**Background**

We build small excavators, drills and cranes, each with its own upper body. We need one rubber-tracked chassis with a slewing ring to go under all of them. The upper body brings engine, pump, valves, slew drive and rotary joint. We build about 20 machines a year.

**Goals**

- Carry an upper body of 1,100 kg that slews without end, and hold it until the whole machine would tip.
- Drive at 3 km/h or more, climb a 30% slope, and turn on the spot on firm, level ground.
- Press on the ground with no more than 30 kPa on average.
- Let the driver tension and change the tracks in the field with hand tools. Worn running parts must come off without cutting or welding on the chassis.

**Constraints**

- Trailer: length up to 1,850 mm, width up to 1,600 mm, chassis mass up to 550 kg.
- The upper body's mounting face lies no higher than 550 mm and clears the tracks.
- Ground clearance: at least 240 mm over a strip 300 mm wide down the middle.
- Oil for each track: 25 L/min at 160 bar, with relief at 200 bar, through two 1/2 inch hoses.
- Upper body: M16 bolts on a 258 mm circle in 18° steps; slew pinion of module 5.5, with adjustable centre distance.
- Rotary joint: four M10 screws on a 165 mm circle, with a 130 mm opening, on the slew axis.
- Dozer blade: two arms 50 mm wide, 437 mm between centres, on 30 mm pins. The cylinder's fork takes a 24 mm tongue with a 25 mm pin, 57 mm above and 24 mm ahead of the arm pins. The blade's edge stands 550 mm ahead of the arm pins and must be able to take the machine's whole weight.
- Work outdoors in mud, stones and water.

**Design reasoning**

**What the brief asks in forces**

I budget 410 kg for the chassis. With 1,100 kg on top the machine weighs 14.8 kN, and the structure is sized on that. The cases that count:

- Whole weight on the blade, with the cylinder square to its 62 mm lever: 14.8 kN × 550 / 62 mm = 131 kN in the cylinder, and 63 kN on each blade arm.
- Tipping over a track's front corner, 725 mm out and 666 mm ahead: 14.8 kN × 0.98 m = 14.6 kN m on the ring.
- Half the weight on one pair of rollers: about 7.5 kN.
- Pivoting against a kerb at 200 bar: 6.7 kN track pull × 1,220 / 1,272 = 6.45 kN sideways on an idler.

**Ground contact and drive**

1. **Tracks 230 wide, 74 links of 48 mm.** With a 21-tooth sprocket, the axles stand 1,272 mm apart. At 15.4 kN, the weight with the finished parts, that gives 15.4 kN / (2 × 1.272 × 0.23 m²) = 26 kPa. A 180 mm track would give 34 kPa and fail.

2. **A slow motor on each sprocket, without a gearbox.** Turning on the spot needs about 3.6 kN a track, taking friction 0.7 and rolling resistance 0.1. A 400 cm³ orbital motor gives 870 N m at 160 bar, or 870 / 0.160 m = 5.4 kN. At 55 rpm it drives 55 × 21 × 48 mm = 55 m/min, or 3.3 km/h. A 250 cm³ motor pulls only 3.4 kN, and a 500 cm³ one reaches only 2.7 km/h. A fast motor with a planetary hub could include a brake, but adds an oil-filled gearbox down in the mud.

3. **The sprocket has its own bearings.** Track pull of 6.7 kN, about 5 kN of track tension and half the machine's weight add up to about 14 kN at the sprocket; I allow 15 kN. On the motor's 35 mm shaft, 60 mm out, that alone makes 214 MPa before the spline's notches. So a 42CrMo4 shaft runs in two 50 × 80 × 20 taper bearings, and the motor's spline floats in it. With the bearings' middles 120 mm apart and the sprocket 63 mm outboard, the outer one carries 15 × 183 / 120 = 23 kN. Five M16 bolts clamp the sprocket; at 180 N m and friction 0.15 they slip at about 3,400 N m, against 1,080 N m from the motor.

4. **Gauge 1,220 mm.** The motors lie inboard of the tracks, end to end, and leave 392 mm between them. That keeps the 300 mm strip free at an overall width of 1,450 mm.

**Tensioning without a slot in the mud**

5. **The whole side frame slides.** Idler and rollers sit in a frame of two 8 mm side plates, which slides along a 100 × 80 × 5 beam of the centre box. The usual alternative is an idler sliding in slots. For the same 64 mm of travel, the bulkhead behind the idler would move back from 156 to 220 mm, and the kerb push would bend the plates at 202 MPa instead of 143 (6,450 N × 156 mm / 4 / 1,760 mm³, with the axle holding both plates parallel). The slots would also pack with mud.

6. **Screw to push, straps to lock.** A nut on a fixed M24 rod bears on the beam's nose and pushes the frame forward. Four studs guide the frame over and under the beam, and two 15 mm straps clamp it. Tipping over a front corner puts 14.8 × 866 / 464 = 27.6 kN on the front stud under the beam. Sliding back 64 mm frees the 23 mm guide teeth from the idler.

7. **Running gear.** Four pairs of 100 mm wheels a side run on the rubber beside the guide teeth, each on a sealed double-row bearing. The idler carries on a 290 mm rib between the teeth. The upper run sags about 4 mm onto a wear strip.

**A box between ring and blade**

8. **A drum under the ring.** The bought four-point ring (418 × 224 × 65, 74 teeth of module 5.5) stands on a machined seat. Below the deck, just outside the seat's rim, a rolled drum leads the load into four arm walls and the beams. Tipping puts 4 × 14.6 / (20 × 0.37) = 7.9 kN on the worst of the twenty M12 bolts; each is preloaded to at least 46 kN. Sleeves give the bolts length to stretch. The mounting face comes to 492 mm, 120 over the tracks.

9. **A rib behind every blade lug.** The cylinder lug is two 12 mm plates side by side, 24 mm thick together and 96 mm deep at the root. There the 131 kN gives 120 MPa in bending and 52 MPa in compression. The outer blade lugs see about 108 MPa. Without ribs in line, these forces would bend 8 mm plate.

10. **Ways for hoses.** The deck has the rotary joint's opening and threads. Rubber-edged slots, 80 × 44 mm, pass two hoses each: three through the drum, two through the rear wall and one through the front floor. Motor ports are G1/2 and plugged. The chassis has no cables.

**Making 20 a year**

- Plates: S355, laser-cut, some bent or rolled, then mostly welded. Castings would need patterns for very few pieces.
- Rubbing or heavily clamped plates (sprocket, idler rib, skids, straps): wear steel of 450 HB.
- Shafts, studs, hubs and spacers: turned. Sleeves under seals are cut from hard chromed rod.
- Faces and bores that must agree are machined after welding: the ring seat on the box, and housing bore with motor face on a small drive carrier.
- Paint is masked off fits and clamped faces.
- Bought: tracks, motors, ring, bearings, seals, rubber edging, fasteners and grease fittings.

**Putting it together**

1. Weld the box from front to rear, so that each seam is open to the torch.
2. Weld on the beams, then the bored drive carriers; machine the ring seat; paint.
3. Weld and paint the side frames; fit skids, wheels and idlers.
4. Fit the drive bearings. Clamp them on an overlong spacer, measure the end play and face the spacer to leave 0.05 mm. Fit sprockets and motors, and fill the housings with grease.
5. Run the jack nuts onto their rods, slide on the side frames and fit the straps.
6. Bolt on the ring from below, then the belly cover.
7. Lever on the tracks with the frames back, jack them taut and tighten the straps.

For service, the idler is greased through its axle with the track on. Skids, sprockets, wheels and complete idlers unbolt.

**Check against the brief**

Holding the parked machine on a slope is missed, and the model below isn't released for building: it has no brake, and orbital motors creep under load, so on a slope only the lowered blade keeps the parked machine from running away. Before release, the drives need spring-applied brakes that hold the machine on a 30% slope. That takes 15.4 kN × 0.287 / 2 = 2.2 kN a track, or about 350 N m at each sprocket before any margin. Still to be worked out are whether such brakes fit without reaching into the 300 mm strip, 46 mm from each motor, and whether a shuttle valve between the motor's two hoses can release them.

- Upper body of 1,100 kg, held until tipping: endless slewing met; ring bolts met by calculation, 8.2 kN against 46 kN of preload; the studs under the beams not yet shown: 28.7 kN × 40 mm / 4,209 mm³ = 273 MPa, of 345 at yield, leaves out the twist from a load up to 195 mm outboard of the beam's middle, which has to be worked out before release; the ring's raceway and the welded box with its beams are to be tested.
- Speed: met, 3.3 km/h.
- 30% slope: met by calculation; about 5.9 kN needed, 10.8 kN available.
- Turning on the spot: met by calculation, 5.4 against 3.6 kN a track.
- Ground pressure: met, 26 kPa.
- Length and width: met, 1,644 mm (about 15 more on a stretched track) and 1,450 mm.
- Mass: met at about 470 kg, adding up the parts. That is 60 over my budget, so the weight-driven loads above rise by 4%.
- Mounting face: met, 492 mm, clear of the tracks.
- Clearance in the strip: met, 274 mm under the cover's screws.
- Oil supply, slew pinion, rotary joint and blade connections: met, with G1/2 ports, teeth of module 5.5, four M10 threads on 165 mm round a 130 mm opening, lugs 53 mm apart for the 50 mm arms, and a 24 mm tongue.
- Upper body's bolts: met at 19 of the 20 places on the circle; the ring's filling plug takes the last. Question to the buyer: can every upper body leave that one hole empty?
- Whole weight on the blade: the nominal stresses at the lugs' roots, at most 172 MPa plus the 4%, are below the 355 MPa yield of S355. I estimate a local peak near 270 MPa at the cylinder lug's root; to be tested.
- Field tensioning and track change: met by layout; to be tried in mud.
- Worn parts off without welding: met.
- Mud, stones and water: seals and shields to be tested.
- 20 a year: met, without patterns or special dies; the drive carriers need a welding jig.

Trade-offs, not all of them settled:

- The tensioner has no recoil spring, so a stone in the track loads the rod directly. How hard it loads rod, idler axle and drive bearings is still to be calculated; if they can't take it, the tensioner needs a spring.
- Beside the tracks the straps hang to 102 mm above ground.
- The drives hang on the beams' tails, where I estimate 160 MPa in a hard skid turn; to be tested, once the fatigue life of the welds there is worked out.

design.py (build123d, millimetres) builds the pieces and their assembly, and ends with product, the parts list, where each made piece names the folder of its shop programs. Part 1 of 3:

FILE: design.py
"""Rubber-tracked chassis with a slewing ring. X runs across, Y rearward, Z up; the origin lies under the slew axis."""
from math import acos, atan2, copysign, cos, degrees, hypot, pi, radians, sin, sqrt, tan

from build123d import *


# Track, 230 x 48 x 74
TRACK_W, PITCH, LINKS, SPROCKET_TEETH = 230, 48, 74, 21
TREAD_H, CARCASS_T, GUIDE_H = 20, 21, 23
TRACK_INNER_R = 145
TRACK_OUTER_R = TRACK_INNER_R + CARCASS_T
PITCH_R = SPROCKET_TEETH * PITCH / (2 * pi)
WHEELBASE = (LINKS - SPROCKET_TEETH) * PITCH / 2
TREAD_TOP_W, TREAD_DRAFT, TREAD_START = 186, 16, 85
TREAD_BLOCK = [(21, -34), (21, 18), (40, 14), (118, 54), (118, 44), (38, -33)]
FLUTES, FLUTE_PITCH, FLUTE_W, FLUTE_Y, FLUTE_SKEW = 3, 5, 3, 37, 15
GUIDE_GAP, GUIDE_BASE, GUIDE_TOP = 26, (23, 41), (14, 33)
GUIDE_CLEAR = 6  # between the tips of the guide teeth and the wheels that pass over them
GUIDE_CLEAR_D = 2 * (TRACK_INNER_R - GUIDE_H - GUIDE_CLEAR)
SLIT_W, SLIT_L, SLIT_DEPTH = 6, 194, 5
POCKET_W, POCKET_MOUTH, POCKET_END = 24, 35, 18

# Axes
HALF_GAUGE = 610
AXIS_Z = TRACK_OUTER_R + TREAD_H
SPROCKET_Y = 606
IDLER_Y = SPROCKET_Y - WHEELBASE
WHEEL_D, ROLLER_PITCH, FIRST_ROLLER_Y = 100, 232, -380
ROLLER_YS = [FIRST_ROLLER_Y + k * ROLLER_PITCH for k in range(4)]
ROLLER_DROP = TRACK_INNER_R - WHEEL_D / 2 + 0.5  # the wheels sink a little into the rubber

# Centre box
DECK_Z, DECK_T, WALL_T, FRONT_T = 417, 8, 5, 8
FRONT_Y, REAR_Y, WALL_HALF = -300, 319, 150
ARM_FRONT_Y, ARM_REAR_Y = -160, 120
DECK_HALF, WING_TIP_X, FACET_SLOPE = 330, 420, 35
FLOOR_Z, FLOOR_BEND_X, FLOOR_SLOPE, FLOOR_BEND_R = 312, 145, 23, 6
FLOOR_SEAM_Y = -20  # butt weld in the floor
DRUM_BORE, DRUM_T, DRUM_H = 400, 6, 128  # the wall under the ring seat, from the deck down through the floor
DRUM_R = DRUM_BORE / 2 + DRUM_T
COVER_T, COVER_PCD, COVER_SCREWS, COVER_ANGLE, TAB_W, TAB_T = 2, 364, 4, 45, 26, 8  # shuts the drum from below
ARM_WINDOW_D, ARM_WINDOW_X = 90, 315  # vents the arms and their corners
HOSE_X, HOSE_Z, HOSE_SLOT_L, HOSE_SLOT_H, HOSE_SLOT_R = 75, 351, 80, 44, 20  # each way takes two 1/2 inch hoses with their nuts
HOSE_ANGLES = [toward + way * degrees(HOSE_X / DRUM_R) for toward, way in ((90, -1), (90, 1), (270, 1))]  # to the left motor, the right motor and the blade
BLADE_HOSE_Y = -258  # the blade cylinder's hoses leave through the floor, behind the front wall
TRIM_T, TRIM_LIP = 2, 5  # rubber edging of the hose ways
SWIVEL_D, SWIVEL_PCD, SWIVEL_THREAD = 130, 165, 10  # seat for the buyer's rotary joint
DRAIN_R, ARM_DRAIN_X = 8, 400  # a notch at the low point of each hollow
LUG_T, BLADE_LUG_R, BLADE_PIN_D = 10, 42, 30
BLADE_Y, BLADE_Z, INNER_LUG_X, OUTER_LUG_X = -352, 320, 182, 245
CYLINDER_LUG_T, CYLINDER_LUG_R, CYLINDER_LUG_ROOT, CYLINDER_PIN_D, CYLINDER_Y, CYLINDER_Z = 12, 40, 96, 25, -376, 377
HEEL_L, HEEL_CHAMFER = 52, 10  # the inner lug runs on under the floor
BLADE_RIB_T, LUG_RIB_T, RIB_SNIPE = 8, 15, 30  # a rib stands in line behind each lug
RIB_XS = [x + (LUG_T - BLADE_RIB_T) / 2 for x in (INNER_LUG_X, OUTER_LUG_X)]
TENON_L, TENON_H, BLADE_TENON_Y, LUG_TENON_Y = 50, 12, -200, -253  # each rib stands through the floor and is welded from below

# Slewing ring
SEAT_OD, SEAT_ID, SEAT_T = 396, 300, 10
SEAT_PLATE_T, SEAT_SPIGOT_D = 12, 329.8
SEAT_HOLE_D, SEAT_HOLE_PCD, SEAT_HOLES = 8, 315, 4  # through seat and deck: they hold the box down while it is faced, and drain the ring
RING_Z = DECK_Z + SEAT_T
RING_MODULE, RING_TEETH, RING_FACE, RING_PHASE = 5.5, 74, 55, 0.5
RING_BORE, RING_STEP, INNER_RING_H = 224, 6, 59
RACE_D, RACE_GAP, BALL_D, BALLS = 326, 4, 20, 40
RING_BOLT_PCD, RING_BOLTS, RING_BOLT_L, RING_TAP_DEPTH = 370, 20, 70, 25
RING_SLEEVE_D, RING_SLEEVE_L = 24, 30  # gives the ring bolts length to stretch
STUD_PCD, STUD_PLACES, STUD_L = 258, 20, 100
STUD_ACCESS_D = 40  # each stud's head can be slewed over this hole in the deck
PLUG_ANGLE, FILLER_D, LIFT_HOLE_D, LIFT_HOLE_ANGLE = 180, 36, 10, 42
RING_SEAL_W, RING_SEAL_T = 13, 3

# Beam and side frame; a size ending in _A is measured outward from the middle of the track, a _RISE upward from the axles
FRAME_GAP, PLATE_T = 64, 8
FRAME_A = FRAME_GAP / 2 + PLATE_T
PLATE_TOP_RISE, PLATE_BOTTOM_RISE, PLATE_NOSE_Y, PLATE_TAIL_Y = 89, -76, -717, 400
NOSE_CHAMFER, NOSE_R, EAR_R, SADDLE_TOP, SADDLE_FOOT = 66, 20, 26, 84, 56
BEAM_W, BEAM_H, BEAM_WALL, BEAM_R, BEAM_RISE = 80, 100, 5, 8, 26
BEAM_NOSE_Y, BEAM_NOSE_T, BEAM_TAIL_Y = -395, 20, 530
BEAM_A = -FRAME_A - BEAM_W
BEAM_X, BEAM_TOP_Z = HALF_GAUGE + BEAM_A, AXIS_Z + BEAM_RISE + BEAM_H / 2
TIE_YS = [(ROLLER_YS[0] + ROLLER_YS[1]) / 2, (ROLLER_YS[2] + ROLLER_YS[3]) / 2]
TIE_D, TIE_HEAD_AF, TIE_HEAD_H, TIE_THREAD_D, TIE_L, TIE_PLAY = 35, 41, 12, 24, 222, 0.7
TIE_WASHER = (36, 52, 6)  # DIN 1441
TIE_HEAD_A = FRAME_A + TIE_WASHER[2]
TIE_SPREAD = BEAM_H / 2 + TIE_D / 2 + TIE_PLAY
TIE_RISES = [BEAM_RISE - TIE_SPREAD, BEAM_RISE + TIE_SPREAD]
TIE_BODY_L = TIE_HEAD_A - BEAM_A - 2  # ends short of the strap, so that the strap grips the beam
SKID_W, SKID_T, SKID_OVERHANG, SKID_RAMP_L, SKID_SLOPE, SKID_BEND_R = 54, 6, 30, 45, 20, 24  # carries the upper run of the track
SKID_SLOT_L, SKID_SLOT_W, SKID_TAP_DEPTH = 190, 16, 16
SKID_HOLE_Y, SKID_RISE = (TIE_YS[1] - TIE_YS[0]) / 2, TIE_RISES[1] + TIE_D / 2
SKID_HALF = SKID_HOLE_Y + SKID_OVERHANG
STRAP_W, STRAP_H, STRAP_T, STRAP_R, STRAP_HOLE_D = 80, 220, 15, 22, 25
TENSION_TRAVEL = ARM_FRONT_Y - TIE_YS[0] - STRAP_W / 2
DIAPHRAGM_YS, DIAPHRAGM_H, DIAPHRAGM_RISE, DIAPHRAGM_RIM = [-35, 360], 136, 4, 16
BULKHEAD_Y, CLOSING_YS, CLOSING_RELIEF_R, CLOSING_RELIEF = -510, (-540, -288), 30, 18  # the nose is a shut box from the idler to the first ties
CLOSING_RISES = [DIAPHRAGM_RISE - DIAPHRAGM_H / 2 - WALL_T, DIAPHRAGM_RISE + DIAPHRAGM_H / 2]
WINDOWS, WINDOW_H = [(-130, 180), (70, 180), (305, 120)], 70  # in the inner plate behind the beam: y and length
WELD_PLAY = 0.4

# Tensioner
ROD_A, ROD_RISE, ROD_D, ROD_PITCH, ROD_L = BEAM_A + BEAM_W / 2, 46, 24, 3, 215
ROD_END_D, ROD_END_L, ROD_PLAIN_L = 16, 38, 26
ROD_KEY_D, ROD_KEY_AF, ROD_KEY_L, ROD_KEY_PLAY = 22, 17, 14, 0.5  # two flats in the bracket keep the rod from turning
BRACKET_Y, BRACKET_T, BRACKET_BOTTOM_RISE, BRACKET_R = -590, 15, -45, 8
GUSSET_L, GUSSET_TIP, GUSSET_RISES = 112, 6, [-19, PLATE_TOP_RISE - PLATE_T]

# Rollers
ROLLER_BEARING = (25, 52, 20.6)  # 3205, two rows
WHEEL_BACK_SEAL, WHEEL_FRONT_SEAL = (32, 42, 5), (32, 52, 5)
WHEEL_W, WHEEL_A, WHEEL_EDGE, WHEEL_CORNER_R = 36, 42, 3, 1
WHEEL_RECESS_D, WHEEL_RECESS, SHIELD_D, SHIELD_T = 66, 2, 64, 2
WHEEL_GROOVE_PCD, WHEEL_GROOVE_W, WHEEL_GROOVE_DEPTH = 74, 12, 24  # lightens the back of the wheel
ROLLER_SPACER_L, SPACER_PLAY = 8, 0.2
ROLLER_BEARING_A = FRAME_A + ROLLER_SPACER_L
WHEEL_LIP_W, SHIELD_A = ROLLER_BEARING_A - WHEEL_A, ROLLER_BEARING_A + ROLLER_BEARING[2] + ROLLER_SPACER_L
ROLLER_AXLE_L, ROLLER_THREAD_D, ROLLER_THREAD_L, AXLE_PLAY = 214, 20, 32, 0.03
AXLE_BODY_D, AXLE_FLAT_DROP, AXLE_FLAT_W, AXLE_FLAT_R = 38, 6, 70, 2  # cut away over the guide teeth

# Idler
IDLER_BEARING = (30, 62, 17.25, 16, 14)  # 30206: bore, outside, width, and the widths of cone and cup
IDLER_SEAL = (40, 62, 7)
IDLER_D, IDLER_W, IDLER_RIB_W, IDLER_RIB_EDGE, IDLER_RIM_BORE, IDLER_DISC_T = GUIDE_CLEAR_D, 56, 20, 3, 220, 4
IDLER_HUB_D, IDLER_HUB_STEP_D, IDLER_HUB_L, IDLER_VENT_R = 86, 82, 59, 102
IDLER_DISC_A = IDLER_W / 2 - IDLER_DISC_T - 2  # the discs are sunk, to give their welds a land on hub and rim
IDLER_CUP_A, IDLER_SPACER_D = 4, 38  # the cups stand back to back
LABYRINTH_PCD, LABYRINTH_W, LABYRINTH_DEPTH, LABYRINTH_GAP = 72, 4, 4, 1  # a groove in each end of the hub takes the rim of a fixed shield
IDLER_SHIELD_A = IDLER_HUB_L / 2 + LABYRINTH_GAP
IDLER_SHIELD_T, IDLER_SHIELD_RIM = FRAME_GAP / 2 - IDLER_SHIELD_A, LABYRINTH_W - 2 * LABYRINTH_GAP
IDLER_COLLAR_A = IDLER_CUP_A + IDLER_BEARING[2]
IDLER_SPACER_L, IDLER_COLLAR_L = 2 * (IDLER_COLLAR_A - IDLER_BEARING[3]), IDLER_SHIELD_A - IDLER_COLLAR_A
IDLER_HEAD_AF, IDLER_HEAD_H, IDLER_SHANK_L, IDLER_AXLE_L, IDLER_THREAD_D, CENTRE_HOLE_D = 41, 17, 82, 138, 24, 6
IDLER_NIPPLE_THREAD, IDLER_NIPPLE_PITCH, IDLER_TAP_DEPTH = 10, 1, 10
IDLER_WAY_D = IDLER_NIPPLE_THREAD - IDLER_NIPPLE_PITCH  # the tap drill runs on as the grease way

# Drive
DRIVE_BEARING, DRIVE_SEAL = (50, 80, 20, 20, 15.5), (60, 90, 13)  # 32010 X and a cassette seal
MOTOR_A, HOUSING_END_A, SEAL_A = -220, -28, -46
DRIVE_CUPS = [(-73, 1), (-173, -1)]  # back to back: where each cup's back lies, and the way it opens
DRIVE_SPACER_D, DRIVE_SPACER_L = 56, DRIVE_CUPS[0][0] - DRIVE_CUPS[1][0]
HOUSING_D, GREASE_THREAD = 102, 6
NIPPLE_A, RELIEF_A = -192, -53  # grease goes in between motor and inner bearing, and out between outer bearing and seal
CHEEK_R, CHEEK_Y, CHEEK_H = 67, 470, 76
MOTOR_BODY, MOTOR_BODY_R, MOTOR_L, MOTOR_FLANGE, MOTOR_FLANGE_T, MOTOR_FLANGE_R = 104, 16, 185, 144, 18, 15
MOTOR_PCD, MOTOR_PILOT_D, MOTOR_PILOT_L, MOTOR_PLATE_T, MOTOR_BOLT_L = 160, 125, 9, 18, 35  # flange to ISO 3019-2, 125 B4
REGISTER_DEPTH = MOTOR_PILOT_L + 1
HOUSING_A = MOTOR_A + REGISTER_DEPTH
HOUSING_L = HOUSING_END_A - HOUSING_A
MOTOR_SHAFT_L, MOTOR_SEAMS, MOTOR_TIE_SPACING = 68, (70, 125, 137), 76
PORT_D, PORT_DEPTH, PORT_PLUG_D, PORT_PAD = 20.96, 14, 38, 12  # G1/2
PORTS = [(22, 20 - MOTOR_L), (-22, 40 - MOTOR_L)]
SPLINE_D, SPLINE_MODULE, SPLINE_TEETH, SPLINE_PLAY = 35, 2, 16, 0.1  # DIN 5480 35 x 2 x 16; the play is on each flank
SOCKET_BORE, SOCKET_SPLINE_L, SOCKET_DEPTH, SOCKET_RELIEF_D = SPLINE_D - 2 * SPLINE_MODULE, 44, 60, 38
SPROCKET_T, SPROCKET_TIP_R, TOOTH_ROOT_W, TOOTH_TIP_W, TOOTH_R = 20, 165, 31, 12, 4  # the teeth suit the track's pockets
SPROCKET_PCD, SPROCKET_BOLTS, SPROCKET_BOLT_ANGLE, SPROCKET_BOLT_L = 160, 5, 9, 45
HUB_R, SPOKE_W, SPOKE_R, SPROCKET_RIM_R, HUB_FLANGE_T = 48, 40, 8, 114, 15
GUIDE_DISC_D, GUIDE_DISC_T = GUIDE_CLEAR_D, 5
HUB_FLANGE_A = -SPROCKET_T / 2 - HUB_FLANGE_T
SHAFT_A, SHAFT_END_A, SHAFT_PLAY, HUB_WELD, HUB_SPIGOT_D, SPIGOT_PLAY = -208, 9, 0.02, 5, 50, 0.05
SHAFT_L, SHAFT_SEAT_Z, SHAFT_SPIGOT_Z = SHAFT_END_A - SHAFT_A, DRIVE_CUPS[0][0] - SHAFT_A, -SPROCKET_T / 2 - HUB_WELD - SHAFT_A
SHAFT_SHOULDER_Z = SHAFT_SEAT_Z + DRIVE_BEARING[2]
SHAFT_PITCH, SHAFT_THREAD_L, SHAFT_NUT_D, SHAFT_NUT_H = 1.5, 18, 70, 14  # M50 x 1.5
SHAFT_WAY_D, SHAFT_WAY_Z = 10, DRIVE_CUPS[1][0] + DRIVE_SPACER_L / 2 - SHAFT_A  # vents the socket under the middle of the spacer

# Spacers of the taper bearings
FITTING_STOCK = 1.5  # each is made this much too long, and faced to its own pair of bearings
GREASE_HOLE_D, GREASE_GROOVE_W, GREASE_GROOVE_DEPTH = 4, 5, 0.9  # the groove meets the shaft's cross hole at any angle

# Standard parts
HEX = {8: (13, 5.3, 6.8), 12: (18, 7.5, 10.8), 16: (24, 10, 14.8), 20: (30, 12.5, 18), 24: (36, 15, 21.5)}  # across flats, head, nut
LOCK_NUT_H = {16: 16, 20: 20, 24: 24}  # DIN 980 V
WASHER = {12: (13, 24, 2.5), 16: (17, 30, 3), 20: (21, 37, 3), 24: (25, 44, 4), 30: (31, 56, 4)}  # ISO 7089
CLEARANCE = {8: 9, 12: 13.5, 16: 17.5, 24: 26}  # ISO 273
CIRCLIP = {52: (55, 2, 2.15, 4.7), 62: (65, 2, 2.15, 5.5), 80: (83.5, 2.5, 2.65, 7)}  # DIN 472: groove, clip, groove width, radial width
SCREW_D, SCREW_L, SCREW_DRILL_D = 8, 16, 6.8  # for the skids and the belly cover
LEAD_IN, BEARING_PRESS, CUP_PRESS, SEAL_PRESS, LIP_PRESS, RACE_SLOPE = 1, 0.01, 0.035, 0.3, 1.2, 14
WHEEL_SEAT_D, IDLER_SEAT_D = ROLLER_BEARING[1] - BEARING_PRESS, IDLER_BEARING[1] - CUP_PRESS
IDLER_HEAD_A = FRAME_A + WASHER[30][2]
IDLER_WAY_L, SHAFT_WAY_L = IDLER_AXLE_L - IDLER_HEAD_A + GREASE_HOLE_D, SHAFT_WAY_Z + GREASE_HOLE_D
HOUSING_BORE, SHAFT_SEAT_D, SHAFT_D = DRIVE_BEARING[1] - CUP_PRESS, DRIVE_BEARING[0] + BEARING_PRESS, DRIVE_BEARING[0] - SHAFT_PLAY

SIDES = (1, -1)
UP = (Align.CENTER, Align.CENTER, Align.MIN)
DOWN = (Align.CENTER, Align.CENTER, Align.MAX)


def facet_z(x):
    """Height of the box's sloping top at x."""
    return DECK_Z - (x - DECK_HALF) * tan(radians(FACET_SLOPE))


def floor_z(x, top=False):
    """Height of the sloping floor at x."""
    return FLOOR_Z - (x - FLOOR_BEND_X) * tan(radians(FLOOR_SLOPE)) + top * WALL_T / cos(radians(FLOOR_SLOPE))


def wing_y(x, wall_y, arm_y):
    """Where the inner face of a wing lies at x."""
    return wall_y + (x - WALL_HALF) * (arm_y - wall_y) / (WING_TIP_X - WALL_HALF)


def wing_plane(wall_y, arm_y):
    """Inner face of a left wing, with z pointing out of the box."""
    run = Vector(WING_TIP_X - WALL_HALF, arm_y - wall_y, 0).normalized()
    out = Vector(run.Y, -run.X, 0) * (1 if wall_y < 0 else -1)
    return Plane((WALL_HALF, wall_y, DECK_Z), x_dir=run, z_dir=out)


def facet_plane(wall_y, arm_y):
    """Outer face of a left corner facet, with z pointing into the box."""
    corner = Vector(WALL_HALF, wall_y, DECK_Z)
    to_tip = Vector(WING_TIP_X, arm_y, facet_z(WING_TIP_X)) - corner
    normal = to_tip.cross(Vector(DECK_HALF, arm_y, DECK_Z) - corner)
    return Plane(corner, x_dir=to_tip, z_dir=-normal if normal.Z > 0 else normal)


def trimmed(plane, limits):
    """Corners of a box plate whose square-cut edges just touch the limits, each a point and an outward normal."""
    lines = []
    for point, normal in limits:
        n = Vector(normal).normalized()
        lines.append((n.dot(plane.x_dir), n.dot(plane.y_dir), n.dot(Vector(point) - plane.origin) - max(0, WALL_T * n.dot(plane.z_dir))))
    pairs = zip(lines, lines[1:] + lines[:1])
    return [((c * e - b * f) / (a * e - b * d), (a * f - c * d) / (a * e - b * d)) for (a, b, c), (d, e, f) in pairs]


def corners_at(shape, points):
    """The vertices of a sketch that lie at these points."""
    return [v for v in shape.vertices() if any(hypot(v.X - x, v.Y - y) < 0.01 for x, y in points)]


def rims(shape, diameter, *heights):
    """The circular edges of this diameter at these heights."""
    circles = shape.edges().filter_by(GeomType.CIRCLE)
    return [e for e in circles if abs(2 * e.radius - diameter) < 0.001 and any(abs(e.arc_center.Z - z) < 0.001 for z in heights)]


def drill_point(diameter):
    """Length of a 118 degree point."""
    return diameter / 2 / tan(radians(118 / 2))


SIDE_FACET_PLANE = Plane((DECK_HALF, 0, DECK_Z), x_dir=(cos(radians(FACET_SLOPE)), 0, -sin(radians(FACET_SLOPE))),
                         z_dir=(-sin(radians(FACET_SLOPE)), 0, -cos(radians(FACET_SLOPE))))
FLOOR_FLAT_HALF = FLOOR_BEND_X - FLOOR_BEND_R * tan(radians(FLOOR_SLOPE / 2))
FLOOR_HOLE_R = DRUM_R + WELD_PLAY / 2
FLOOR_KNEE_Y = sqrt(FLOOR_HOLE_R ** 2 - FLOOR_FLAT_HALF ** 2)  # where the drum meets the floor's bends


# Centre box

def make_deck():
    with BuildPart() as deck:
        with BuildSketch():
            left = [(WALL_HALF, FRONT_Y), (DECK_HALF, ARM_FRONT_Y), (DECK_HALF, ARM_REAR_Y), (WALL_HALF, REAR_Y)]
            Polygon(*left, *[(-x, y) for x, y in reversed(left)], align=None)
            Circle(SWIVEL_D / 2, mode=Mode.SUBTRACT)
            with Locations((0, -STUD_PCD / 2)):
                Circle(STUD_ACCESS_D / 2, mode=Mode.SUBTRACT)
        extrude(amount=DECK_T)
        with PolarLocations(SEAT_HOLE_PCD / 2, SEAT_HOLES):
            Hole(SEAT_HOLE_D / 2)
        with PolarLocations(RING_BOLT_PCD / 2, RING_BOLTS):
            Hole(CLEARANCE[12] / 2)
        with PolarLocations(SWIVEL_PCD / 2, 4, 45):
            Hole(SWIVEL_THREAD / 2)
    return deck.part


def make_ring_seat():
    """Faced round a spigot that centres the toothed ring."""
    with BuildPart() as seat:
        Cylinder(SEAT_OD / 2, SEAT_T, align=UP)
        Cylinder(SEAT_SPIGOT_D / 2, SEAT_PLATE_T, align=UP)
        Hole(SEAT_ID / 2)
        with PolarLocations(SEAT_HOLE_PCD / 2, SEAT_HOLES):
            Hole(SEAT_HOLE_D / 2)
        with PolarLocations(RING_BOLT_PCD / 2, RING_BOLTS):
            Hole(CLEARANCE[12] / 2)
    return seat.part


def make_front_wall():
    """Carries the cylinder lug. Its seams with the lug and the deck are ground to vees and welded through."""
    with BuildPart() as wall:
        with BuildSketch():
            Rectangle(2 * WALL_HALF, DECK_Z - floor_z(WALL_HALF), align=(Align.CENTER, Align.MAX))
        extrude(amount=FRONT_T)
    return wall.part


def make_rear_wall():
    """With two slots for the motors' hoses"""
    with BuildPart() as wall:
        with BuildSketch():
            Rectangle(2 * WALL_HALF, DECK_Z - floor_z(WALL_HALF), align=(Align.CENTER, Align.MAX))
            with Locations((HOSE_X, HOSE_Z - DECK_Z), (-HOSE_X, HOSE_Z - DECK_Z)):
                RectangleRounded(HOSE_SLOT_L, HOSE_SLOT_H, HOSE_SLOT_R, mode=Mode.SUBTRACT)
        extrude(amount=WALL_T)
    return wall.part


def wing(wall_y, arm_y, thickness):
    plane = wing_plane(wall_y, arm_y)
    corners = [(WALL_HALF, wall_y, DECK_Z), (WALL_HALF, wall_y, floor_z(WALL_HALF)),
               (WING_TIP_X, arm_y, floor_z(WING_TIP_X)), (WING_TIP_X, arm_y, facet_z(WING_TIP_X))]
    with BuildPart() as plate:
        with BuildSketch():
            Polygon(*[tuple(plane.to_local_coords(Vector(c)))[:2] for c in corners], align=None)
        extrude(amount=thickness, dir=(0, 0, 1))
    return plate.part


def make_front_wing():
    """Carries a pair of blade lugs."""
    return wing(FRONT_Y, ARM_FRONT_Y, FRONT_T)


def make_rear_wing():
    return wing(REAR_Y, ARM_REAR_Y, WALL_T)


def corner_facet(wall_y, arm_y):
    """The triangle between deck, wing and side facet. Its edges leave vees for the welds."""
    way = 1 if wall_y < 0 else -1
    plane = facet_plane(wall_y, arm_y)
    into_deck = (-abs(arm_y - wall_y), way * (DECK_HALF - WALL_HALF), 0)
    limits = [(plane.origin, wing_plane(wall_y, arm_y).z_dir), ((0, arm_y, 0), (0, way, 0)), (plane.origin, into_deck)]
    with BuildPart() as facet:
        with BuildSketch() as outline:
            Polygon(*trimmed(plane, limits), align=None)
            fillet(outline.vertices(), 0.5)
        extrude(amount=WALL_T, dir=(0, 0, 1))
    return facet.part


def make_front_facet():
    return corner_facet(FRONT_Y, ARM_FRONT_Y)


def make_rear_facet():
    return corner_facet(REAR_Y, ARM_REAR_Y)


def make_side_facet():
    limits = [((DECK_HALF, 0, 0), (-1, 0, 0)), ((0, ARM_REAR_Y, 0), (0, 1, 0)), ((0, 0, BEAM_TOP_Z), (0, 0, -1)), ((0, ARM_FRONT_Y, 0), (0, -1, 0))]
    with BuildPart() as facet:
        with BuildSketch():
            Polygon(*trimmed(SIDE_FACET_PLANE, limits), align=None)
        extrude(amount=WALL_T, dir=(0, 0, 1))
    return facet.part


def arm_wall(arm_y):
    """Stands between the floor and the deck and side facet, from the drum to the beam."""
    under_facet = lambda z: DECK_HALF + (DECK_Z - z - WALL_T / cos(radians(FACET_SLOPE))) / tan(radians(FACET_SLOPE))
    top, toe = DECK_Z - DECK_T, 2
    root, knee = sqrt(DRUM_R ** 2 - (abs(arm_y) - WALL_T) ** 2), FLOOR_BEND_X + WALL_T * tan(radians(FLOOR_SLOPE / 2))
    heel = [(root, FLOOR_Z + WALL_T), (knee, FLOOR_Z + WALL_T)] if root < knee else [(root, floor_z(root, True))]
    corners = [(root, top), *heel, (BEAM_X, floor_z(BEAM_X, True)), (BEAM_X, BEAM_TOP_Z),
               (under_facet(BEAM_TOP_Z + toe), BEAM_TOP_Z), (under_facet(BEAM_TOP_Z + toe), BEAM_TOP_Z + toe), (under_facet(top), top)]
    with BuildPart() as wall:
        with BuildSketch():
            Polygon(*[(x, z - top) for x, z in corners], align=None)
            with Locations((ARM_WINDOW_X, (floor_z(ARM_WINDOW_X, True) - top) / 2)):
                Circle(ARM_WINDOW_D / 2, mode=Mode.SUBTRACT)
            with Locations((ARM_DRAIN_X, floor_z(ARM_DRAIN_X, True) - top)):
                Circle(DRAIN_R, mode=Mode.SUBTRACT)
        extrude(amount=WALL_T)
    return wall.part


def make_front_arm_wall():
    return arm_wall(ARM_FRONT_Y)


def make_rear_arm_wall():
    return arm_wall(ARM_REAR_Y)


def floor_flap(wall_y, arm_y, rib_xs=()):
    """One sloping side of a floor plate, from the end of its bend outward; an arc clears the drum, and slots take the tenons of the ribs."""
    start = FLOOR_FLAT_HALF + (FLOOR_BEND_R + WALL_T) * sin(radians(FLOOR_SLOPE))
    along = lambda x: (x - start) / cos(radians(FLOOR_SLOPE))
    corners = [(0, wall_y), (along(WALL_HALF), wall_y), (along(WING_TIP_X), arm_y), (along(BEAM_X), arm_y), (along(BEAM_X), FLOOR_SEAM_Y), (0, FLOOR_SEAM_Y)]
    sagitta = along(FLOOR_HOLE_R + WALL_T * sin(radians(FLOOR_SLOPE)))
    radius = (FLOOR_KNEE_Y ** 2 + sagitta ** 2) / (2 * sagitta)
    with BuildSketch() as flap:
        Polygon(*(corners if wall_y < 0 else corners[::-1]), align=None)
        with Locations((sagitta - radius, 0)):
            Circle(radius, mode=Mode.SUBTRACT)
        with Locations((along(BEAM_X), FLOOR_SEAM_Y)):
            Circle(2 * DRAIN_R, mode=Mode.SUBTRACT)
        for x in rib_xs:
            near, far = along(x - WELD_PLAY / 2), along(x + BLADE_RIB_T + WELD_PLAY / 2 + WALL_T * sin(radians(FLOOR_SLOPE)))
            with Locations(((near + far) / 2, BLADE_TENON_Y)):
                Rectangle(far - near, TENON_L + WELD_PLAY, mode=Mode.SUBTRACT)
    return flap.sketch


def floor_strip(wall_y, half_width):
    """The flat middle of a floor plate, between its wall and the drum."""
    width = abs(wall_y) - FLOOR_KNEE_Y
    with BuildSketch() as strip:
        with Locations((0, wall_y - copysign(width / 2, wall_y))):
            Rectangle(half_width, width, align=(Align.MIN, Align.CENTER))
        Circle(FLOOR_HOLE_R, mode=Mode.SUBTRACT)
    return strip.sketch


def floor_plate(wall_y, arm_y, rib_xs=()):
    """Half of the arch: a flat middle, and a flap bent down to each beam"""
    bend = Axis((FLOOR_FLAT_HALF, 0, -FLOOR_BEND_R), (0, 1, 0))
    with BuildPart() as floor:
        extrude(floor_strip(wall_y, FLOOR_FLAT_HALF), WALL_T)
        revolve(floor.faces().group_by(Axis.X)[-1], bend, FLOOR_SLOPE)
        extrude(floor_flap(wall_y, arm_y, rib_xs).moved(Location((FLOOR_FLAT_HALF, 0, 0))).rotate(bend, FLOOR_SLOPE), WALL_T)
        mirror(about=Plane.YZ)
    return floor.part


def front_floor_slots():
    """In the flat middle: one for the tenon of the lug rib, and one for the blade cylinder's hoses."""
    with BuildSketch() as slots:
        with Locations((0, LUG_TENON_Y)):
            Rectangle(LUG_RIB_T + WELD_PLAY, TENON_L + WELD_PLAY)
        with Locations((HOSE_X, BLADE_HOSE_Y)):
            RectangleRounded(HOSE_SLOT_L, HOSE_SLOT_H, HOSE_SLOT_R)
    return slots.sketch


def make_front_floor():
    with BuildPart() as floor:
        add(floor_plate(FRONT_Y, ARM_FRONT_Y, RIB_XS))
        extrude(front_floor_slots(), WALL_T, mode=Mode.SUBTRACT)
    return floor.part


def make_rear_floor():
    return floor_plate(REAR_Y, ARM_REAR_Y)


def drum_window(grow=0, proud=1):
    """A hose way on the drum's +X side, with radial flanks: larger all round by grow, and standing proud of both faces."""
    angle = degrees((HOSE_SLOT_L + 2 * grow) / (DRUM_R - DRUM_T / 2))
    with BuildPart() as window:
        with BuildSketch(Plane.XZ.rotated((0, 0, -angle / 2))):
            with Locations((DRUM_R - DRUM_T / 2, 0)):
                Rectangle(DRUM_T + 2 * proud, HOSE_SLOT_H + 2 * grow)
        revolve(axis=Axis.Z, revolution_arc=angle)
        fillet(window.edges().filter_by(GeomType.LINE).filter_by(Axis.Z, reverse=True), HOSE_SLOT_R + grow)
    return window.part


def make_drum():
    """A rolled wall under the rim of the ring seat; the four arm walls lead from it to the beams"""
    window = drum_window()
    with BuildPart() as drum:
        Cylinder(DRUM_R, DRUM_H, align=DOWN)
        Hole(DRUM_BORE / 2)
        with Locations(*[Pos(0, 0, HOSE_Z - DECK_Z + DECK_T) * Rot(0, 0, angle) for angle in HOSE_ANGLES]):
            add(window, mode=Mode.SUBTRACT)
    return drum.part


def make_cover_tab():
    """Welded into the foot of the drum, between two ring bolts"""
    with BuildPart() as tab:
        with BuildSketch() as outline:
            with Locations((-TAB_W / 2, 0)):
                Rectangle(2 * TAB_W, TAB_W, align=(Align.MIN, Align.CENTER))
            fillet(outline.vertices().group_by(Axis.X)[0], TAB_T)
            with Locations((-COVER_PCD / 2, 0)):
                Circle((DRUM_BORE - WELD_PLAY) / 2, mode=Mode.INTERSECT)
        extrude(amount=TAB_T)
        Hole(SCREW_D / 2)
    return tab.part


def make_belly_cover():
    """Guards the ring bolts and the buyer's rotary joint; it drains in the middle"""
    with BuildPart() as cover:
        with BuildSketch():
            Circle(DRUM_R)
            Circle(DRAIN_R, mode=Mode.SUBTRACT)
            with PolarLocations(COVER_PCD / 2, COVER_SCREWS, COVER_ANGLE):
                Circle(CLEARANCE[SCREW_D] / 2, mode=Mode.SUBTRACT)
        extrude(amount=COVER_T)
    return cover.part


def blade_rib(x):
    """Backs one blade lug, from the wing to the arm wall and from the deck to the floor"""
    length, depth = ARM_FRONT_Y - wing_y(x + BLADE_RIB_T, FRONT_Y, ARM_FRONT_Y), DECK_Z - DECK_T - floor_z(x, True)
    with BuildPart() as rib:
        with BuildSketch() as outline:
            Rectangle(length, depth, align=Align.MAX)
            chamfer(corners_at(outline, [(-length, 0)]), RIB_SNIPE)
            chamfer(corners_at(outline, [(0, -depth)]), 2 * DRAIN_R)
            with Locations((BLADE_TENON_Y - ARM_FRONT_Y, -depth)):
                Rectangle(TENON_L, 2 * TENON_H)
        extrude(amount=BLADE_RIB_T)
    return rib.part


def make_inner_blade_rib():
    return blade_rib(RIB_XS[0])


def make_outer_blade_rib():
    return blade_rib(RIB_XS[1])


def make_lug_rib():
    """Backs the cylinder lug, from the front wall to the drum and from the deck to the floor"""
    depth = DECK_Z - DECK_T - FLOOR_Z - WALL_T
    with BuildPart() as rib:
        with BuildSketch():
            Rectangle(-DRUM_R - FRONT_Y, depth, align=(Align.MIN, Align.MAX))
            with Locations((LUG_TENON_Y - FRONT_Y, -depth)):
                Rectangle(TENON_L, 2 * TENON_H)
        extrude(amount=LUG_RIB_T)
    return rib.part


def make_ring_sleeve():
    return bush(RING_SLEEVE_D, CLEARANCE[12], RING_SLEEVE_L, 0.5)


def blade_lug_length(x):
    """From the pin to the outer face of the wing."""
    return wing_y(x, FRONT_Y, ARM_FRONT_Y) - FRONT_T / wing_plane(FRONT_Y, ARM_FRONT_Y).x_dir.X - BLADE_Y


def blade_lug(x):
    """Its square-cut root leaves a vee against the slanting wing, which is welded full and capped with a fillet on each side."""
    with BuildPart() as lug:
        with BuildSketch():
            Circle(BLADE_LUG_R)
            Rectangle(blade_lug_length(x), 2 * BLADE_LUG_R, align=(Align.MIN, Align.CENTER))
        extrude(amount=LUG_T)
        Hole(BLADE_PIN_D / 2)
    return lug.part


def make_inner_blade_lug():
    """What hangs below the wing runs on as a heel, and is welded under the floor."""
    root, heel_h = blade_lug_length(INNER_LUG_X), floor_z(INNER_LUG_X + LUG_T) - BLADE_Z + BLADE_LUG_R
    with BuildPart() as lug:
        add(blade_lug(INNER_LUG_X))
        with BuildSketch() as heel:
            with Locations((root, -BLADE_LUG_R)):
                Rectangle(HEEL_L, heel_h, align=Align.MIN)
            chamfer(corners_at(heel, [(root + HEEL_L, -BLADE_LUG_R)]), HEEL_CHAMFER)
        extrude(amount=LUG_T)
    return lug.part


def make_outer_blade_lug():
    return blade_lug(OUTER_LUG_X)


def make_cylinder_lug():
    """Its top is level with the deck; its lower edge falls from the eye to a deeper root."""
    length, foot = FRONT_Y - FRONT_T - CYLINDER_Y, CYLINDER_LUG_R - CYLINDER_LUG_ROOT
    angle = atan2(foot, length) - acos(CYLINDER_LUG_R / hypot(length, foot))
    with BuildPart() as lug:
        with BuildSketch():
            Circle(CYLINDER_LUG_R)
            Polygon((CYLINDER_LUG_R * cos(angle), CYLINDER_LUG_R * sin(angle)), (length, foot), (length, CYLINDER_LUG_R), (0, CYLINDER_LUG_R), align=None)
        extrude(amount=CYLINDER_LUG_T)
        Hole(CYLINDER_PIN_D / 2)
    return lug.part


# Beams and drive housings

BEAM_L = BEAM_TAIL_Y - BEAM_NOSE_Y - BEAM_NOSE_T


def make_beam():
    with BuildPart() as beam:
        with BuildSketch():
            RectangleRounded(BEAM_W, BEAM_H, BEAM_R)
            RectangleRounded(BEAM_W - 2 * BEAM_WALL, BEAM_H - 2 * BEAM_WALL, BEAM_R - BEAM_WALL, mode=Mode.SUBTRACT)
        extrude(amount=BEAM_L)
    return beam.part


def make_beam_nose():
    """The jack nut bears on it, and the tension rod passes through."""
    with BuildPart() as nose:
        with BuildSketch():
            RectangleRounded(BEAM_W - 2, BEAM_H - 2, BEAM_R - 1)
            with Locations((0, ROD_RISE - BEAM_RISE)):
                Circle(CLEARANCE[ROD_D] / 2, mode=Mode.SUBTRACT)
        extrude(amount=BEAM_NOSE_T)
    return nose.part


def make_beam_cap():
    """Shuts the tail of the beam, and drains it"""
    with BuildPart() as cap:
        with BuildSketch():
            RectangleRounded(BEAM_W - BEAM_WALL, BEAM_H - BEAM_WALL, BEAM_R - BEAM_WALL / 2)
            with Locations((0, (BEAM_WALL - BEAM_H) / 2)):
                Circle(DRAIN_R, mode=Mode.SUBTRACT)
        extrude(amount=WALL_T)
    return cap.part


def make_cheek():
    """One each side of the beam carries the drive housing"""
    front, low, high = CHEEK_Y - SPROCKET_Y, BEAM_RISE - CHEEK_H / 2, BEAM_RISE + CHEEK_H / 2
    with BuildPart() as cheek:
        with BuildSketch() as outline:
            Circle(CHEEK_R)
            Polygon((front, low), (-CHEEK_R * cos(pi / 4), -CHEEK_R * sin(pi / 4)), (0, high), (front, high), align=None)
            fillet(outline.vertices().group_by(Axis.X)[0], PLATE_T)
            Circle((HOUSING_D + WELD_PLAY) / 2, mode=Mode.SUBTRACT)
        extrude(amount=PLATE_T)
    return cheek.part


def make_drive_housing():
    """One bore for both bearings, with a circlip behind each cup; a seat for the seal, and ports for the grease"""
    groove_d, _, groove_w, _ = CIRCLIP[DRIVE_BEARING[1]]
    with BuildPart() as housing:
        Cylinder(HOUSING_D / 2, HOUSING_L, align=UP)
        Hole(HOUSING_BORE / 2)
        with Locations((0, 0, SEAL_A - HOUSING_A)):
            Cylinder(DRIVE_SEAL[1] / 2, HOUSING_L, align=UP, mode=Mode.SUBTRACT)
        with Locations(*[(0, 0, a - way * groove_w / 2 - HOUSING_A) for a, way in DRIVE_CUPS]):
            Cylinder(groove_d / 2, groove_w, mode=Mode.SUBTRACT)
        chamfer(rims(housing, HOUSING_D, 0, HOUSING_L) + rims(housing, DRIVE_SEAL[1], HOUSING_L) + rims(housing, HOUSING_BORE, 0, SEAL_A - HOUSING_A), LEAD_IN)
        with Locations(*[grease_port(a - HOUSING_A) for a in (NIPPLE_A, RELIEF_A)]):
            Hole(GREASE_THREAD / 2, HOUSING_D / 4)
    return housing.part


def grease_port(z):
    """On top of the housing, pointing up, so that the air leaves first."""
    return Plane((HOUSING_D / 2, 0, z), x_dir=(0, 0, 1), z_dir=(1, 0, 0)).location


def make_motor_plate():
    """Its face and register are cut in one set-up with the housing's bore, and aim the motor"""
    with BuildPart() as plate:
        with BuildSketch():
            RectangleRounded(MOTOR_FLANGE, MOTOR_FLANGE, MOTOR_FLANGE_R)
            Circle((HOUSING_D + WELD_PLAY) / 2, mode=Mode.SUBTRACT)
        extrude(amount=MOTOR_PLATE_T)
        Cylinder(MOTOR_PILOT_D / 2, REGISTER_DEPTH, align=UP, mode=Mode.SUBTRACT)
        chamfer(rims(plate, MOTOR_PILOT_D, 0), LEAD_IN)
        with PolarLocations(MOTOR_PCD / 2, 4, 45):
            Hole(12 / 2)
    return plate.part


# Side frames

def side_plate(windows=()):
    """Nose with the idler's hole, saddles for the roller axles, and ears for the upper ties."""
    top, bottom = PLATE_TOP_RISE, PLATE_BOTTOM_RISE
    nose = [(PLATE_NOSE_Y + NOSE_CHAMFER, top), (PLATE_NOSE_Y, top - NOSE_CHAMFER), (PLATE_NOSE_Y, bottom)]
    tail = [(PLATE_TAIL_Y, bottom), (PLATE_TAIL_Y, top)]
    with BuildPart() as plate:
        with BuildSketch() as outline:
            Polygon(*nose, *tail, align=None)
            fillet(corners_at(outline, nose[2:]), NOSE_R)
            fillet(corners_at(outline, nose[:2] + tail), PLATE_T)
            with Locations(*[(y, -ROLLER_DROP) for y in ROLLER_YS]):
                Polygon((-SADDLE_FOOT / 2, 0), (SADDLE_FOOT / 2, 0), (SADDLE_TOP / 2, bottom + ROLLER_DROP), (-SADDLE_TOP / 2, bottom + ROLLER_DROP), align=None)
                Circle(AXLE_BODY_D / 2, mode=Mode.SUBTRACT)
            with Locations(*[(y, TIE_RISES[1]) for y in TIE_YS]):
                Circle(EAR_R)
            with Locations(*[(y, rise) for y in TIE_YS for rise in TIE_RISES]):
                Circle((TIE_D + WELD_PLAY) / 2, mode=Mode.SUBTRACT)
            with Locations((IDLER_Y, 0)):
                Circle((IDLER_BEARING[0] + WELD_PLAY) / 2, mode=Mode.SUBTRACT)
            for y, length in windows:
                with Locations((y, BEAM_RISE)):
                    SlotOverall(length, WINDOW_H, mode=Mode.SUBTRACT)
        extrude(amount=PLATE_T)
    return plate.part


def make_outer_side_plate():
    return side_plate()


def make_inner_side_plate():
    return side_plate(WINDOWS)


def make_diaphragm():
    with BuildPart() as diaphragm:
        with BuildSketch():
            Rectangle(FRAME_GAP, DIAPHRAGM_H)
            SlotOverall(DIAPHRAGM_H - 2 * DIAPHRAGM_RIM, FRAME_GAP - 2 * DIAPHRAGM_RIM, rotation=90, mode=Mode.SUBTRACT)
        extrude(amount=WALL_T)
    return diaphragm.part


def make_nose_bulkhead():
    """Shuts the nose behind the idler, and drains it"""
    with BuildPart() as bulkhead:
        with BuildSketch():
            Rectangle(FRAME_GAP, DIAPHRAGM_H)
            with Locations((0, -DIAPHRAGM_H / 2)):
                Circle(DRAIN_R, mode=Mode.SUBTRACT)
        extrude(amount=WALL_T)
    return bulkhead.part


def make_closing_plate():
    """One over and one under the bulkhead make a box of both side plates, against the idler's side load. A notch clears the idler's rib"""
    with BuildPart() as plate:
        with BuildSketch():
            Rectangle(FRAME_GAP, CLOSING_YS[1] - CLOSING_YS[0], align=(Align.CENTER, Align.MIN))
            with Locations((0, CLOSING_RELIEF - CLOSING_RELIEF_R)):
                Circle(CLOSING_RELIEF_R, mode=Mode.SUBTRACT)
        extrude(amount=WALL_T)
    return plate.part


def bush(outer_d, bore, length, edge=0):
    with BuildPart() as ring:
        Cylinder(outer_d / 2, length, align=UP)
        Hole(bore / 2)
        if edge:
            chamfer(ring.edges().filter_by(GeomType.CIRCLE), edge)
    return ring.part


def hexagon(across_flats, height, both=False):
    """A head or nut with its corners turned off at 30 degrees."""
    corner, flat = across_flats / 2 / cos(pi / 6) + 0.5, across_flats / 2 - 0.5
    drop = (corner - flat) * tan(pi / 6)
    with BuildPart() as head:
        with BuildSketch():
            RegularPolygon(across_flats / 2, 6, major_radius=False)
        extrude(amount=height)
        with BuildSketch(Plane.XZ):
            foot = [(flat, 0), (corner, drop)] if both else [(corner, 0)]
            Polygon((0, 0), *foot, (corner, height - drop), (flat, height), (0, height), align=None)
        revolve(axis=Axis.Z, mode=Mode.INTERSECT)
    return head.part


def shoulder_bolt(across_flats, head_h, shank_d, shank_l, thread_d, length):
    """Turned from hexagon bar, with a centre hole in its tip."""
    with BuildPart() as bolt:
        add(hexagon(across_flats, head_h))
        Cylinder(shank_d / 2, shank_l, align=DOWN)
        Cylinder(thread_d / 2, length, align=DOWN)
        chamfer(rims(bolt, shank_d, -shank_l), LEAD_IN)
        chamfer(rims(bolt, thread_d, -length), 2)
        with Locations((0, 0, -length)):
            Cone(CENTRE_HOLE_D / 2, 0, CENTRE_HOLE_D / 2 / tan(pi / 6), align=UP, mode=Mode.SUBTRACT)
    return bolt.part


TIE_STUD = (TIE_HEAD_AF, TIE_HEAD_H, TIE_D, TIE_BODY_L, TIE_THREAD_D, TIE_L)


def make_tie_stud():
    """Welded into both side plates; it stands out under the beam, guides the frame and takes the strap."""
    return shoulder_bolt(*TIE_STUD)


def make_upper_tie_stud():
    """The same over the beam, with a tapped hole for the skid"""
    with BuildPart() as stud:
        add(make_tie_stud())
        with Locations(Plane.YZ.offset(TIE_D / 2)), Locations((0, -TIE_HEAD_A)):
            CounterBoreHole(SCREW_DRILL_D / 2, SCREW_D / 2, SKID_TAP_DEPTH)
    return stud.part


def skid_middle(half_length):
    """Half of the skid's level part; mud falls through the slot between the two rows of guide teeth."""
    with BuildSketch() as middle:
        Rectangle(half_length, SKID_W, align=(Align.MIN, Align.CENTER))
        with Locations((SKID_HOLE_Y, 0)):
            Circle(CLEARANCE[SCREW_D] / 2, mode=Mode.SUBTRACT)
        with Locations((SKID_HOLE_Y / 2, 0)):
            SlotOverall(SKID_SLOT_L, SKID_SLOT_W, mode=Mode.SUBTRACT)
    return middle.sketch


def skid_ramp():
    with BuildSketch() as ramp:
        Rectangle(SKID_RAMP_L, SKID_W, align=(Align.MIN, Align.CENTER))
        fillet(ramp.vertices().group_by(Axis.X)[-1], SKID_T)
    return ramp.sketch


def make_track_skid():
    """A wear strip on both upper studs, with a ramp at each end: the upper run sags onto it, and slides on its guide teeth"""
    bend = Axis((SKID_HALF, 0, -SKID_BEND_R), (0, 1, 0))
    with BuildPart() as skid:
        extrude(skid_middle(SKID_HALF), SKID_T)
        revolve(skid.faces().group_by(Axis.X)[-1], bend, SKID_SLOPE)
        extrude(skid_ramp().moved(Location((SKID_HALF, 0, 0))).rotate(bend, SKID_SLOPE), SKID_T)
        mirror(about=Plane.YZ)
    return skid.part


def make_strap():
    with BuildPart() as strap:
        with BuildSketch():
            RectangleRounded(STRAP_W, STRAP_H, STRAP_R)
            with Locations((0, TIE_SPREAD), (0, -TIE_SPREAD)):
                Circle(STRAP_HOLE_D / 2, mode=Mode.SUBTRACT)
        extrude(amount=STRAP_T)
    return strap.part


def rod_key(play=0):
    with BuildSketch() as key:
        Circle((ROD_KEY_D + play) / 2)
        Rectangle(ROD_KEY_AF + play, ROD_D, mode=Mode.INTERSECT)
    return key.sketch


def make_tension_bracket():
    with BuildPart() as bracket:
        with BuildSketch() as outline:
            with Locations((0, BRACKET_BOTTOM_RISE - ROD_RISE)):
                Rectangle(BEAM_W, PLATE_TOP_RISE - BRACKET_BOTTOM_RISE, align=(Align.CENTER, Align.MIN))
            fillet(outline.vertices().group_by(Axis.X)[0].sort_by(Axis.Y)[0], BRACKET_R)
            add(rod_key(ROD_KEY_PLAY), mode=Mode.SUBTRACT)
        extrude(amount=BRACKET_T)
    return bracket.part

def make_gusset():
    with BuildPart() as gusset:
        with BuildSketch():
            Polygon((0, 0), (0, GUSSET_L), (-GUSSET_TIP, GUSSET_L), (-BEAM_W, GUSSET_TIP), (-BEAM_W, 0), align=None)
        extrude(amount=PLATE_T)
    return gusset.part


def make_tension_rod():
    """M24, with a shoulder that pushes on the bracket, two flats that sit in it, and an M16 end that keeps it there."""
    with BuildPart() as rod:
        Cylinder(ROD_D / 2, ROD_L, align=UP)
        extrude(rod_key(), -ROD_KEY_L)
        Cylinder(ROD_END_D / 2, ROD_END_L, align=DOWN)
        chamfer(rims(rod, ROD_D, ROD_L), 2)
        chamfer(rims(rod, ROD_END_D, -ROD_END_L), 1.5)
    return rod.part


# Rollers

def make_roller_axle():
    """Welded into the saddles of both side plates, with a journal for each wheel. Its underside (-X) is cut away over the guide teeth"""
    journal_d, half = ROLLER_BEARING[0] - AXLE_PLAY, ROLLER_AXLE_L / 2 - ROLLER_THREAD_L
    with BuildPart() as axle:
        Cylinder(AXLE_BODY_D / 2, 2 * FRAME_A)
        Cylinder(journal_d / 2, 2 * half)
        Cylinder(ROLLER_THREAD_D / 2, ROLLER_AXLE_L)
        chamfer(rims(axle, journal_d, -half, half), LEAD_IN)
        chamfer(rims(axle, ROLLER_THREAD_D, -ROLLER_AXLE_L / 2, ROLLER_AXLE_L / 2), 2)
        with BuildSketch(Plane.XZ):
            with Locations((-AXLE_FLAT_DROP, 0)):
                RectangleRounded(AXLE_BODY_D, AXLE_FLAT_W, AXLE_FLAT_R, align=(Align.MAX, Align.CENTER))
        extrude(amount=AXLE_BODY_D, both=True, mode=Mode.SUBTRACT)
    return axle.part


def make_roller_wheel():
    """The bearing lies between a lip and a circlip; a seal sits in the lip, and another in the mouth of the seat."""
    _, bearing_d, bearing_w = ROLLER_BEARING
    groove_d, _, groove_w, _ = CIRCLIP[bearing_d]
    with BuildPart() as wheel:
        Cylinder(WHEEL_D / 2, WHEEL_W, align=UP)
        Hole(WHEEL_BACK_SEAL[1] / 2)
        with Locations((0, 0, WHEEL_LIP_W)):
            Cylinder(WHEEL_SEAT_D / 2, WHEEL_W, align=UP, mode=Mode.SUBTRACT)
        with Locations((0, 0, WHEEL_LIP_W + bearing_w)):
            Cylinder(groove_d / 2, groove_w, align=UP, mode=Mode.SUBTRACT)
        with Locations((0, 0, WHEEL_W)):
            Cylinder(WHEEL_RECESS_D / 2, WHEEL_RECESS, align=DOWN, mode=Mode.SUBTRACT)
        with BuildSketch(Plane.XZ):
            with Locations((WHEEL_GROOVE_PCD / 2, 0)):
                RectangleRounded(WHEEL_GROOVE_W, 2 * WHEEL_GROOVE_DEPTH, 2 * WHEEL_CORNER_R)
        revolve(axis=Axis.Z, mode=Mode.SUBTRACT)
        fillet(rims(wheel, WHEEL_RECESS_D, WHEEL_W - WHEEL_RECESS), WHEEL_CORNER_R)
        chamfer(rims(wheel, WHEEL_D, 0, WHEEL_W), WHEEL_EDGE)
        chamfer(rims(wheel, WHEEL_SEAT_D, WHEEL_W - WHEEL_RECESS) + rims(wheel, WHEEL_BACK_SEAL[1], 0), 0.5)
    return wheel.part


def make_roller_spacer():
    """One each side of the bearing; a seal runs on its hard skin"""
    return bush(WHEEL_FRONT_SEAL[0], ROLLER_BEARING[0] + SPACER_PLAY, ROLLER_SPACER_L, 0.5)


def make_roller_shield():
    """Stands still in the wheel's recess, and keeps mud and stones off the seal."""
    return bush(SHIELD_D, ROLLER_THREAD_D + WELD_PLAY, SHIELD_T)


# Idlers

def make_idler_rim():
    """It passes clear over the guide teeth of the track; the rib alone carries."""
    with BuildPart() as rim:
        Cylinder(IDLER_D / 2, IDLER_W)
        Hole(IDLER_RIM_BORE / 2)
        chamfer(rims(rim, IDLER_D, -IDLER_W / 2, IDLER_W / 2), LEAD_IN)
    return rim.part


def make_idler_rib():
    """A ring of the sprocket's wear plate that runs on the track's cores. Its welds lie flush in bevels, clear of the guide teeth"""
    with BuildPart() as rib:
        Cylinder(TRACK_INNER_R, IDLER_RIB_W)
        Hole((IDLER_D + WELD_PLAY) / 2)
        chamfer(rib.edges().filter_by(GeomType.CIRCLE), IDLER_RIB_EDGE)
    return rib.part


def make_idler_disc():
    with BuildPart() as disc:
        with BuildSketch():
            Circle((IDLER_RIM_BORE - WELD_PLAY) / 2)
            Circle((IDLER_HUB_STEP_D + WELD_PLAY) / 2, mode=Mode.SUBTRACT)
            with Locations((IDLER_VENT_R, 0)):
                Circle(IDLER_DISC_T / 2, mode=Mode.SUBTRACT)  # vents and drains the hollow
        extrude(amount=IDLER_DISC_T)
    return disc.part


def make_idler_hub():
    """One bore for both bearings and their seals, with a circlip behind each cup, and a labyrinth groove in each end"""
    groove_d, _, groove_w, _ = CIRCLIP[IDLER_BEARING[1]]
    with BuildPart() as hub:
        Cylinder(IDLER_HUB_D / 2, IDLER_DISC_A, align=UP)
        Cylinder(IDLER_HUB_STEP_D / 2, IDLER_HUB_L / 2, align=UP)
        Hole(IDLER_SEAT_D / 2)
        with Locations((0, 0, IDLER_CUP_A)):
            Cylinder(groove_d / 2, groove_w, align=DOWN, mode=Mode.SUBTRACT)
        chamfer(rims(hub, IDLER_SEAT_D, IDLER_HUB_L / 2) + rims(hub, IDLER_HUB_STEP_D, IDLER_HUB_L / 2), LEAD_IN)
        with BuildSketch(Plane.XY.offset(IDLER_HUB_L / 2)):
            Circle((LABYRINTH_PCD + LABYRINTH_W) / 2)
            Circle((LABYRINTH_PCD - LABYRINTH_W) / 2, mode=Mode.SUBTRACT)
        extrude(amount=-LABYRINTH_DEPTH, mode=Mode.SUBTRACT)
        mirror(about=Plane.XY)
    return hub.part


def cone_spacer(outer_d, shaft_d, length):
    """Between two cones, and drawn as fitted. The bearings are clamped once on the overlong spacer and their end play is measured;
    then it is faced by all but 0.05 of that. Grease passes through its middle"""
    with BuildPart() as spacer:
        add(bush(outer_d, shaft_d + SPACER_PLAY, length, 0.5))
        with Locations((0, 0, length / 2)):
            Cylinder((shaft_d + SPACER_PLAY) / 2 + GREASE_GROOVE_DEPTH, GREASE_GROOVE_W, mode=Mode.SUBTRACT)
        with Locations(Plane.YZ), Locations((0, length / 2)):
            Hole(GREASE_HOLE_D / 2)
    return spacer.part


def make_idler_spacer():
    return cone_spacer(IDLER_SPACER_D, IDLER_BEARING[0], IDLER_SPACER_L)


def make_idler_shield():
    """Clamped between collar and side plate, it covers the seal; its rim stands in the hub's groove"""
    with BuildPart() as shield:
        Cylinder((LABYRINTH_PCD + IDLER_SHIELD_RIM) / 2, IDLER_SHIELD_T + LABYRINTH_DEPTH, align=UP)
        with Locations((0, 0, IDLER_SHIELD_T + LABYRINTH_DEPTH)):
            CounterBoreHole((IDLER_BEARING[0] + SPACER_PLAY) / 2, (LABYRINTH_PCD - IDLER_SHIELD_RIM) / 2, LABYRINTH_DEPTH)
    return shield.part


def make_idler_collar():
    """A seal runs on its hard skin"""
    return bush(IDLER_SEAL[0], IDLER_BEARING[0] + SPACER_PLAY, IDLER_COLLAR_L, 0.5)


IDLER_AXLE = (IDLER_HEAD_AF, IDLER_HEAD_H, IDLER_BEARING[0] - AXLE_PLAY, IDLER_SHANK_L, IDLER_THREAD_D, IDLER_AXLE_L)


def make_idler_axle():
    """Drilled from the nipple in its tip to a cross hole between the bearings"""
    with BuildPart() as axle:
        add(shoulder_bolt(*IDLER_AXLE))
        with Locations(Plane.YX.offset(IDLER_AXLE_L)):
            CounterBoreHole(IDLER_WAY_D / 2, IDLER_NIPPLE_THREAD / 2, IDLER_TAP_DEPTH, IDLER_WAY_L)
        with Locations((0, 0, IDLER_WAY_L - IDLER_AXLE_L)):
            Cone(IDLER_WAY_D / 2, 0, drill_point(IDLER_WAY_D), align=UP, mode=Mode.SUBTRACT)
        with Locations(Plane.YZ), Locations((0, -IDLER_HEAD_A)):
            Hole(GREASE_HOLE_D / 2)
    return axle.part


# Drives

def spline(socket=False):
    """Corners of the motor's spline, or of its socket. The involute flanks are drawn straight"""
    root, tip = (SOCKET_BORE / 2, SPLINE_D / 2) if socket else (SPLINE_D / 2 - 1.1 * SPLINE_MODULE, SPLINE_D / 2 - 0.1 * SPLINE_MODULE)
    middle, pitch = (SPLINE_D - 1.1 * SPLINE_MODULE) / 2, 2 * pi / SPLINE_TEETH
    half = lambda r: pitch / 4 + ((middle - r) * tan(pi / 6) + socket * SPLINE_PLAY) / r
    tooth = [(root, -half(root)), (tip, -half(tip)), (tip, half(tip)), (root, half(root))]
    return [(r * cos(k * pitch + a), r * sin(k * pitch + a)) for k in range(SPLINE_TEETH) for r, a in tooth]
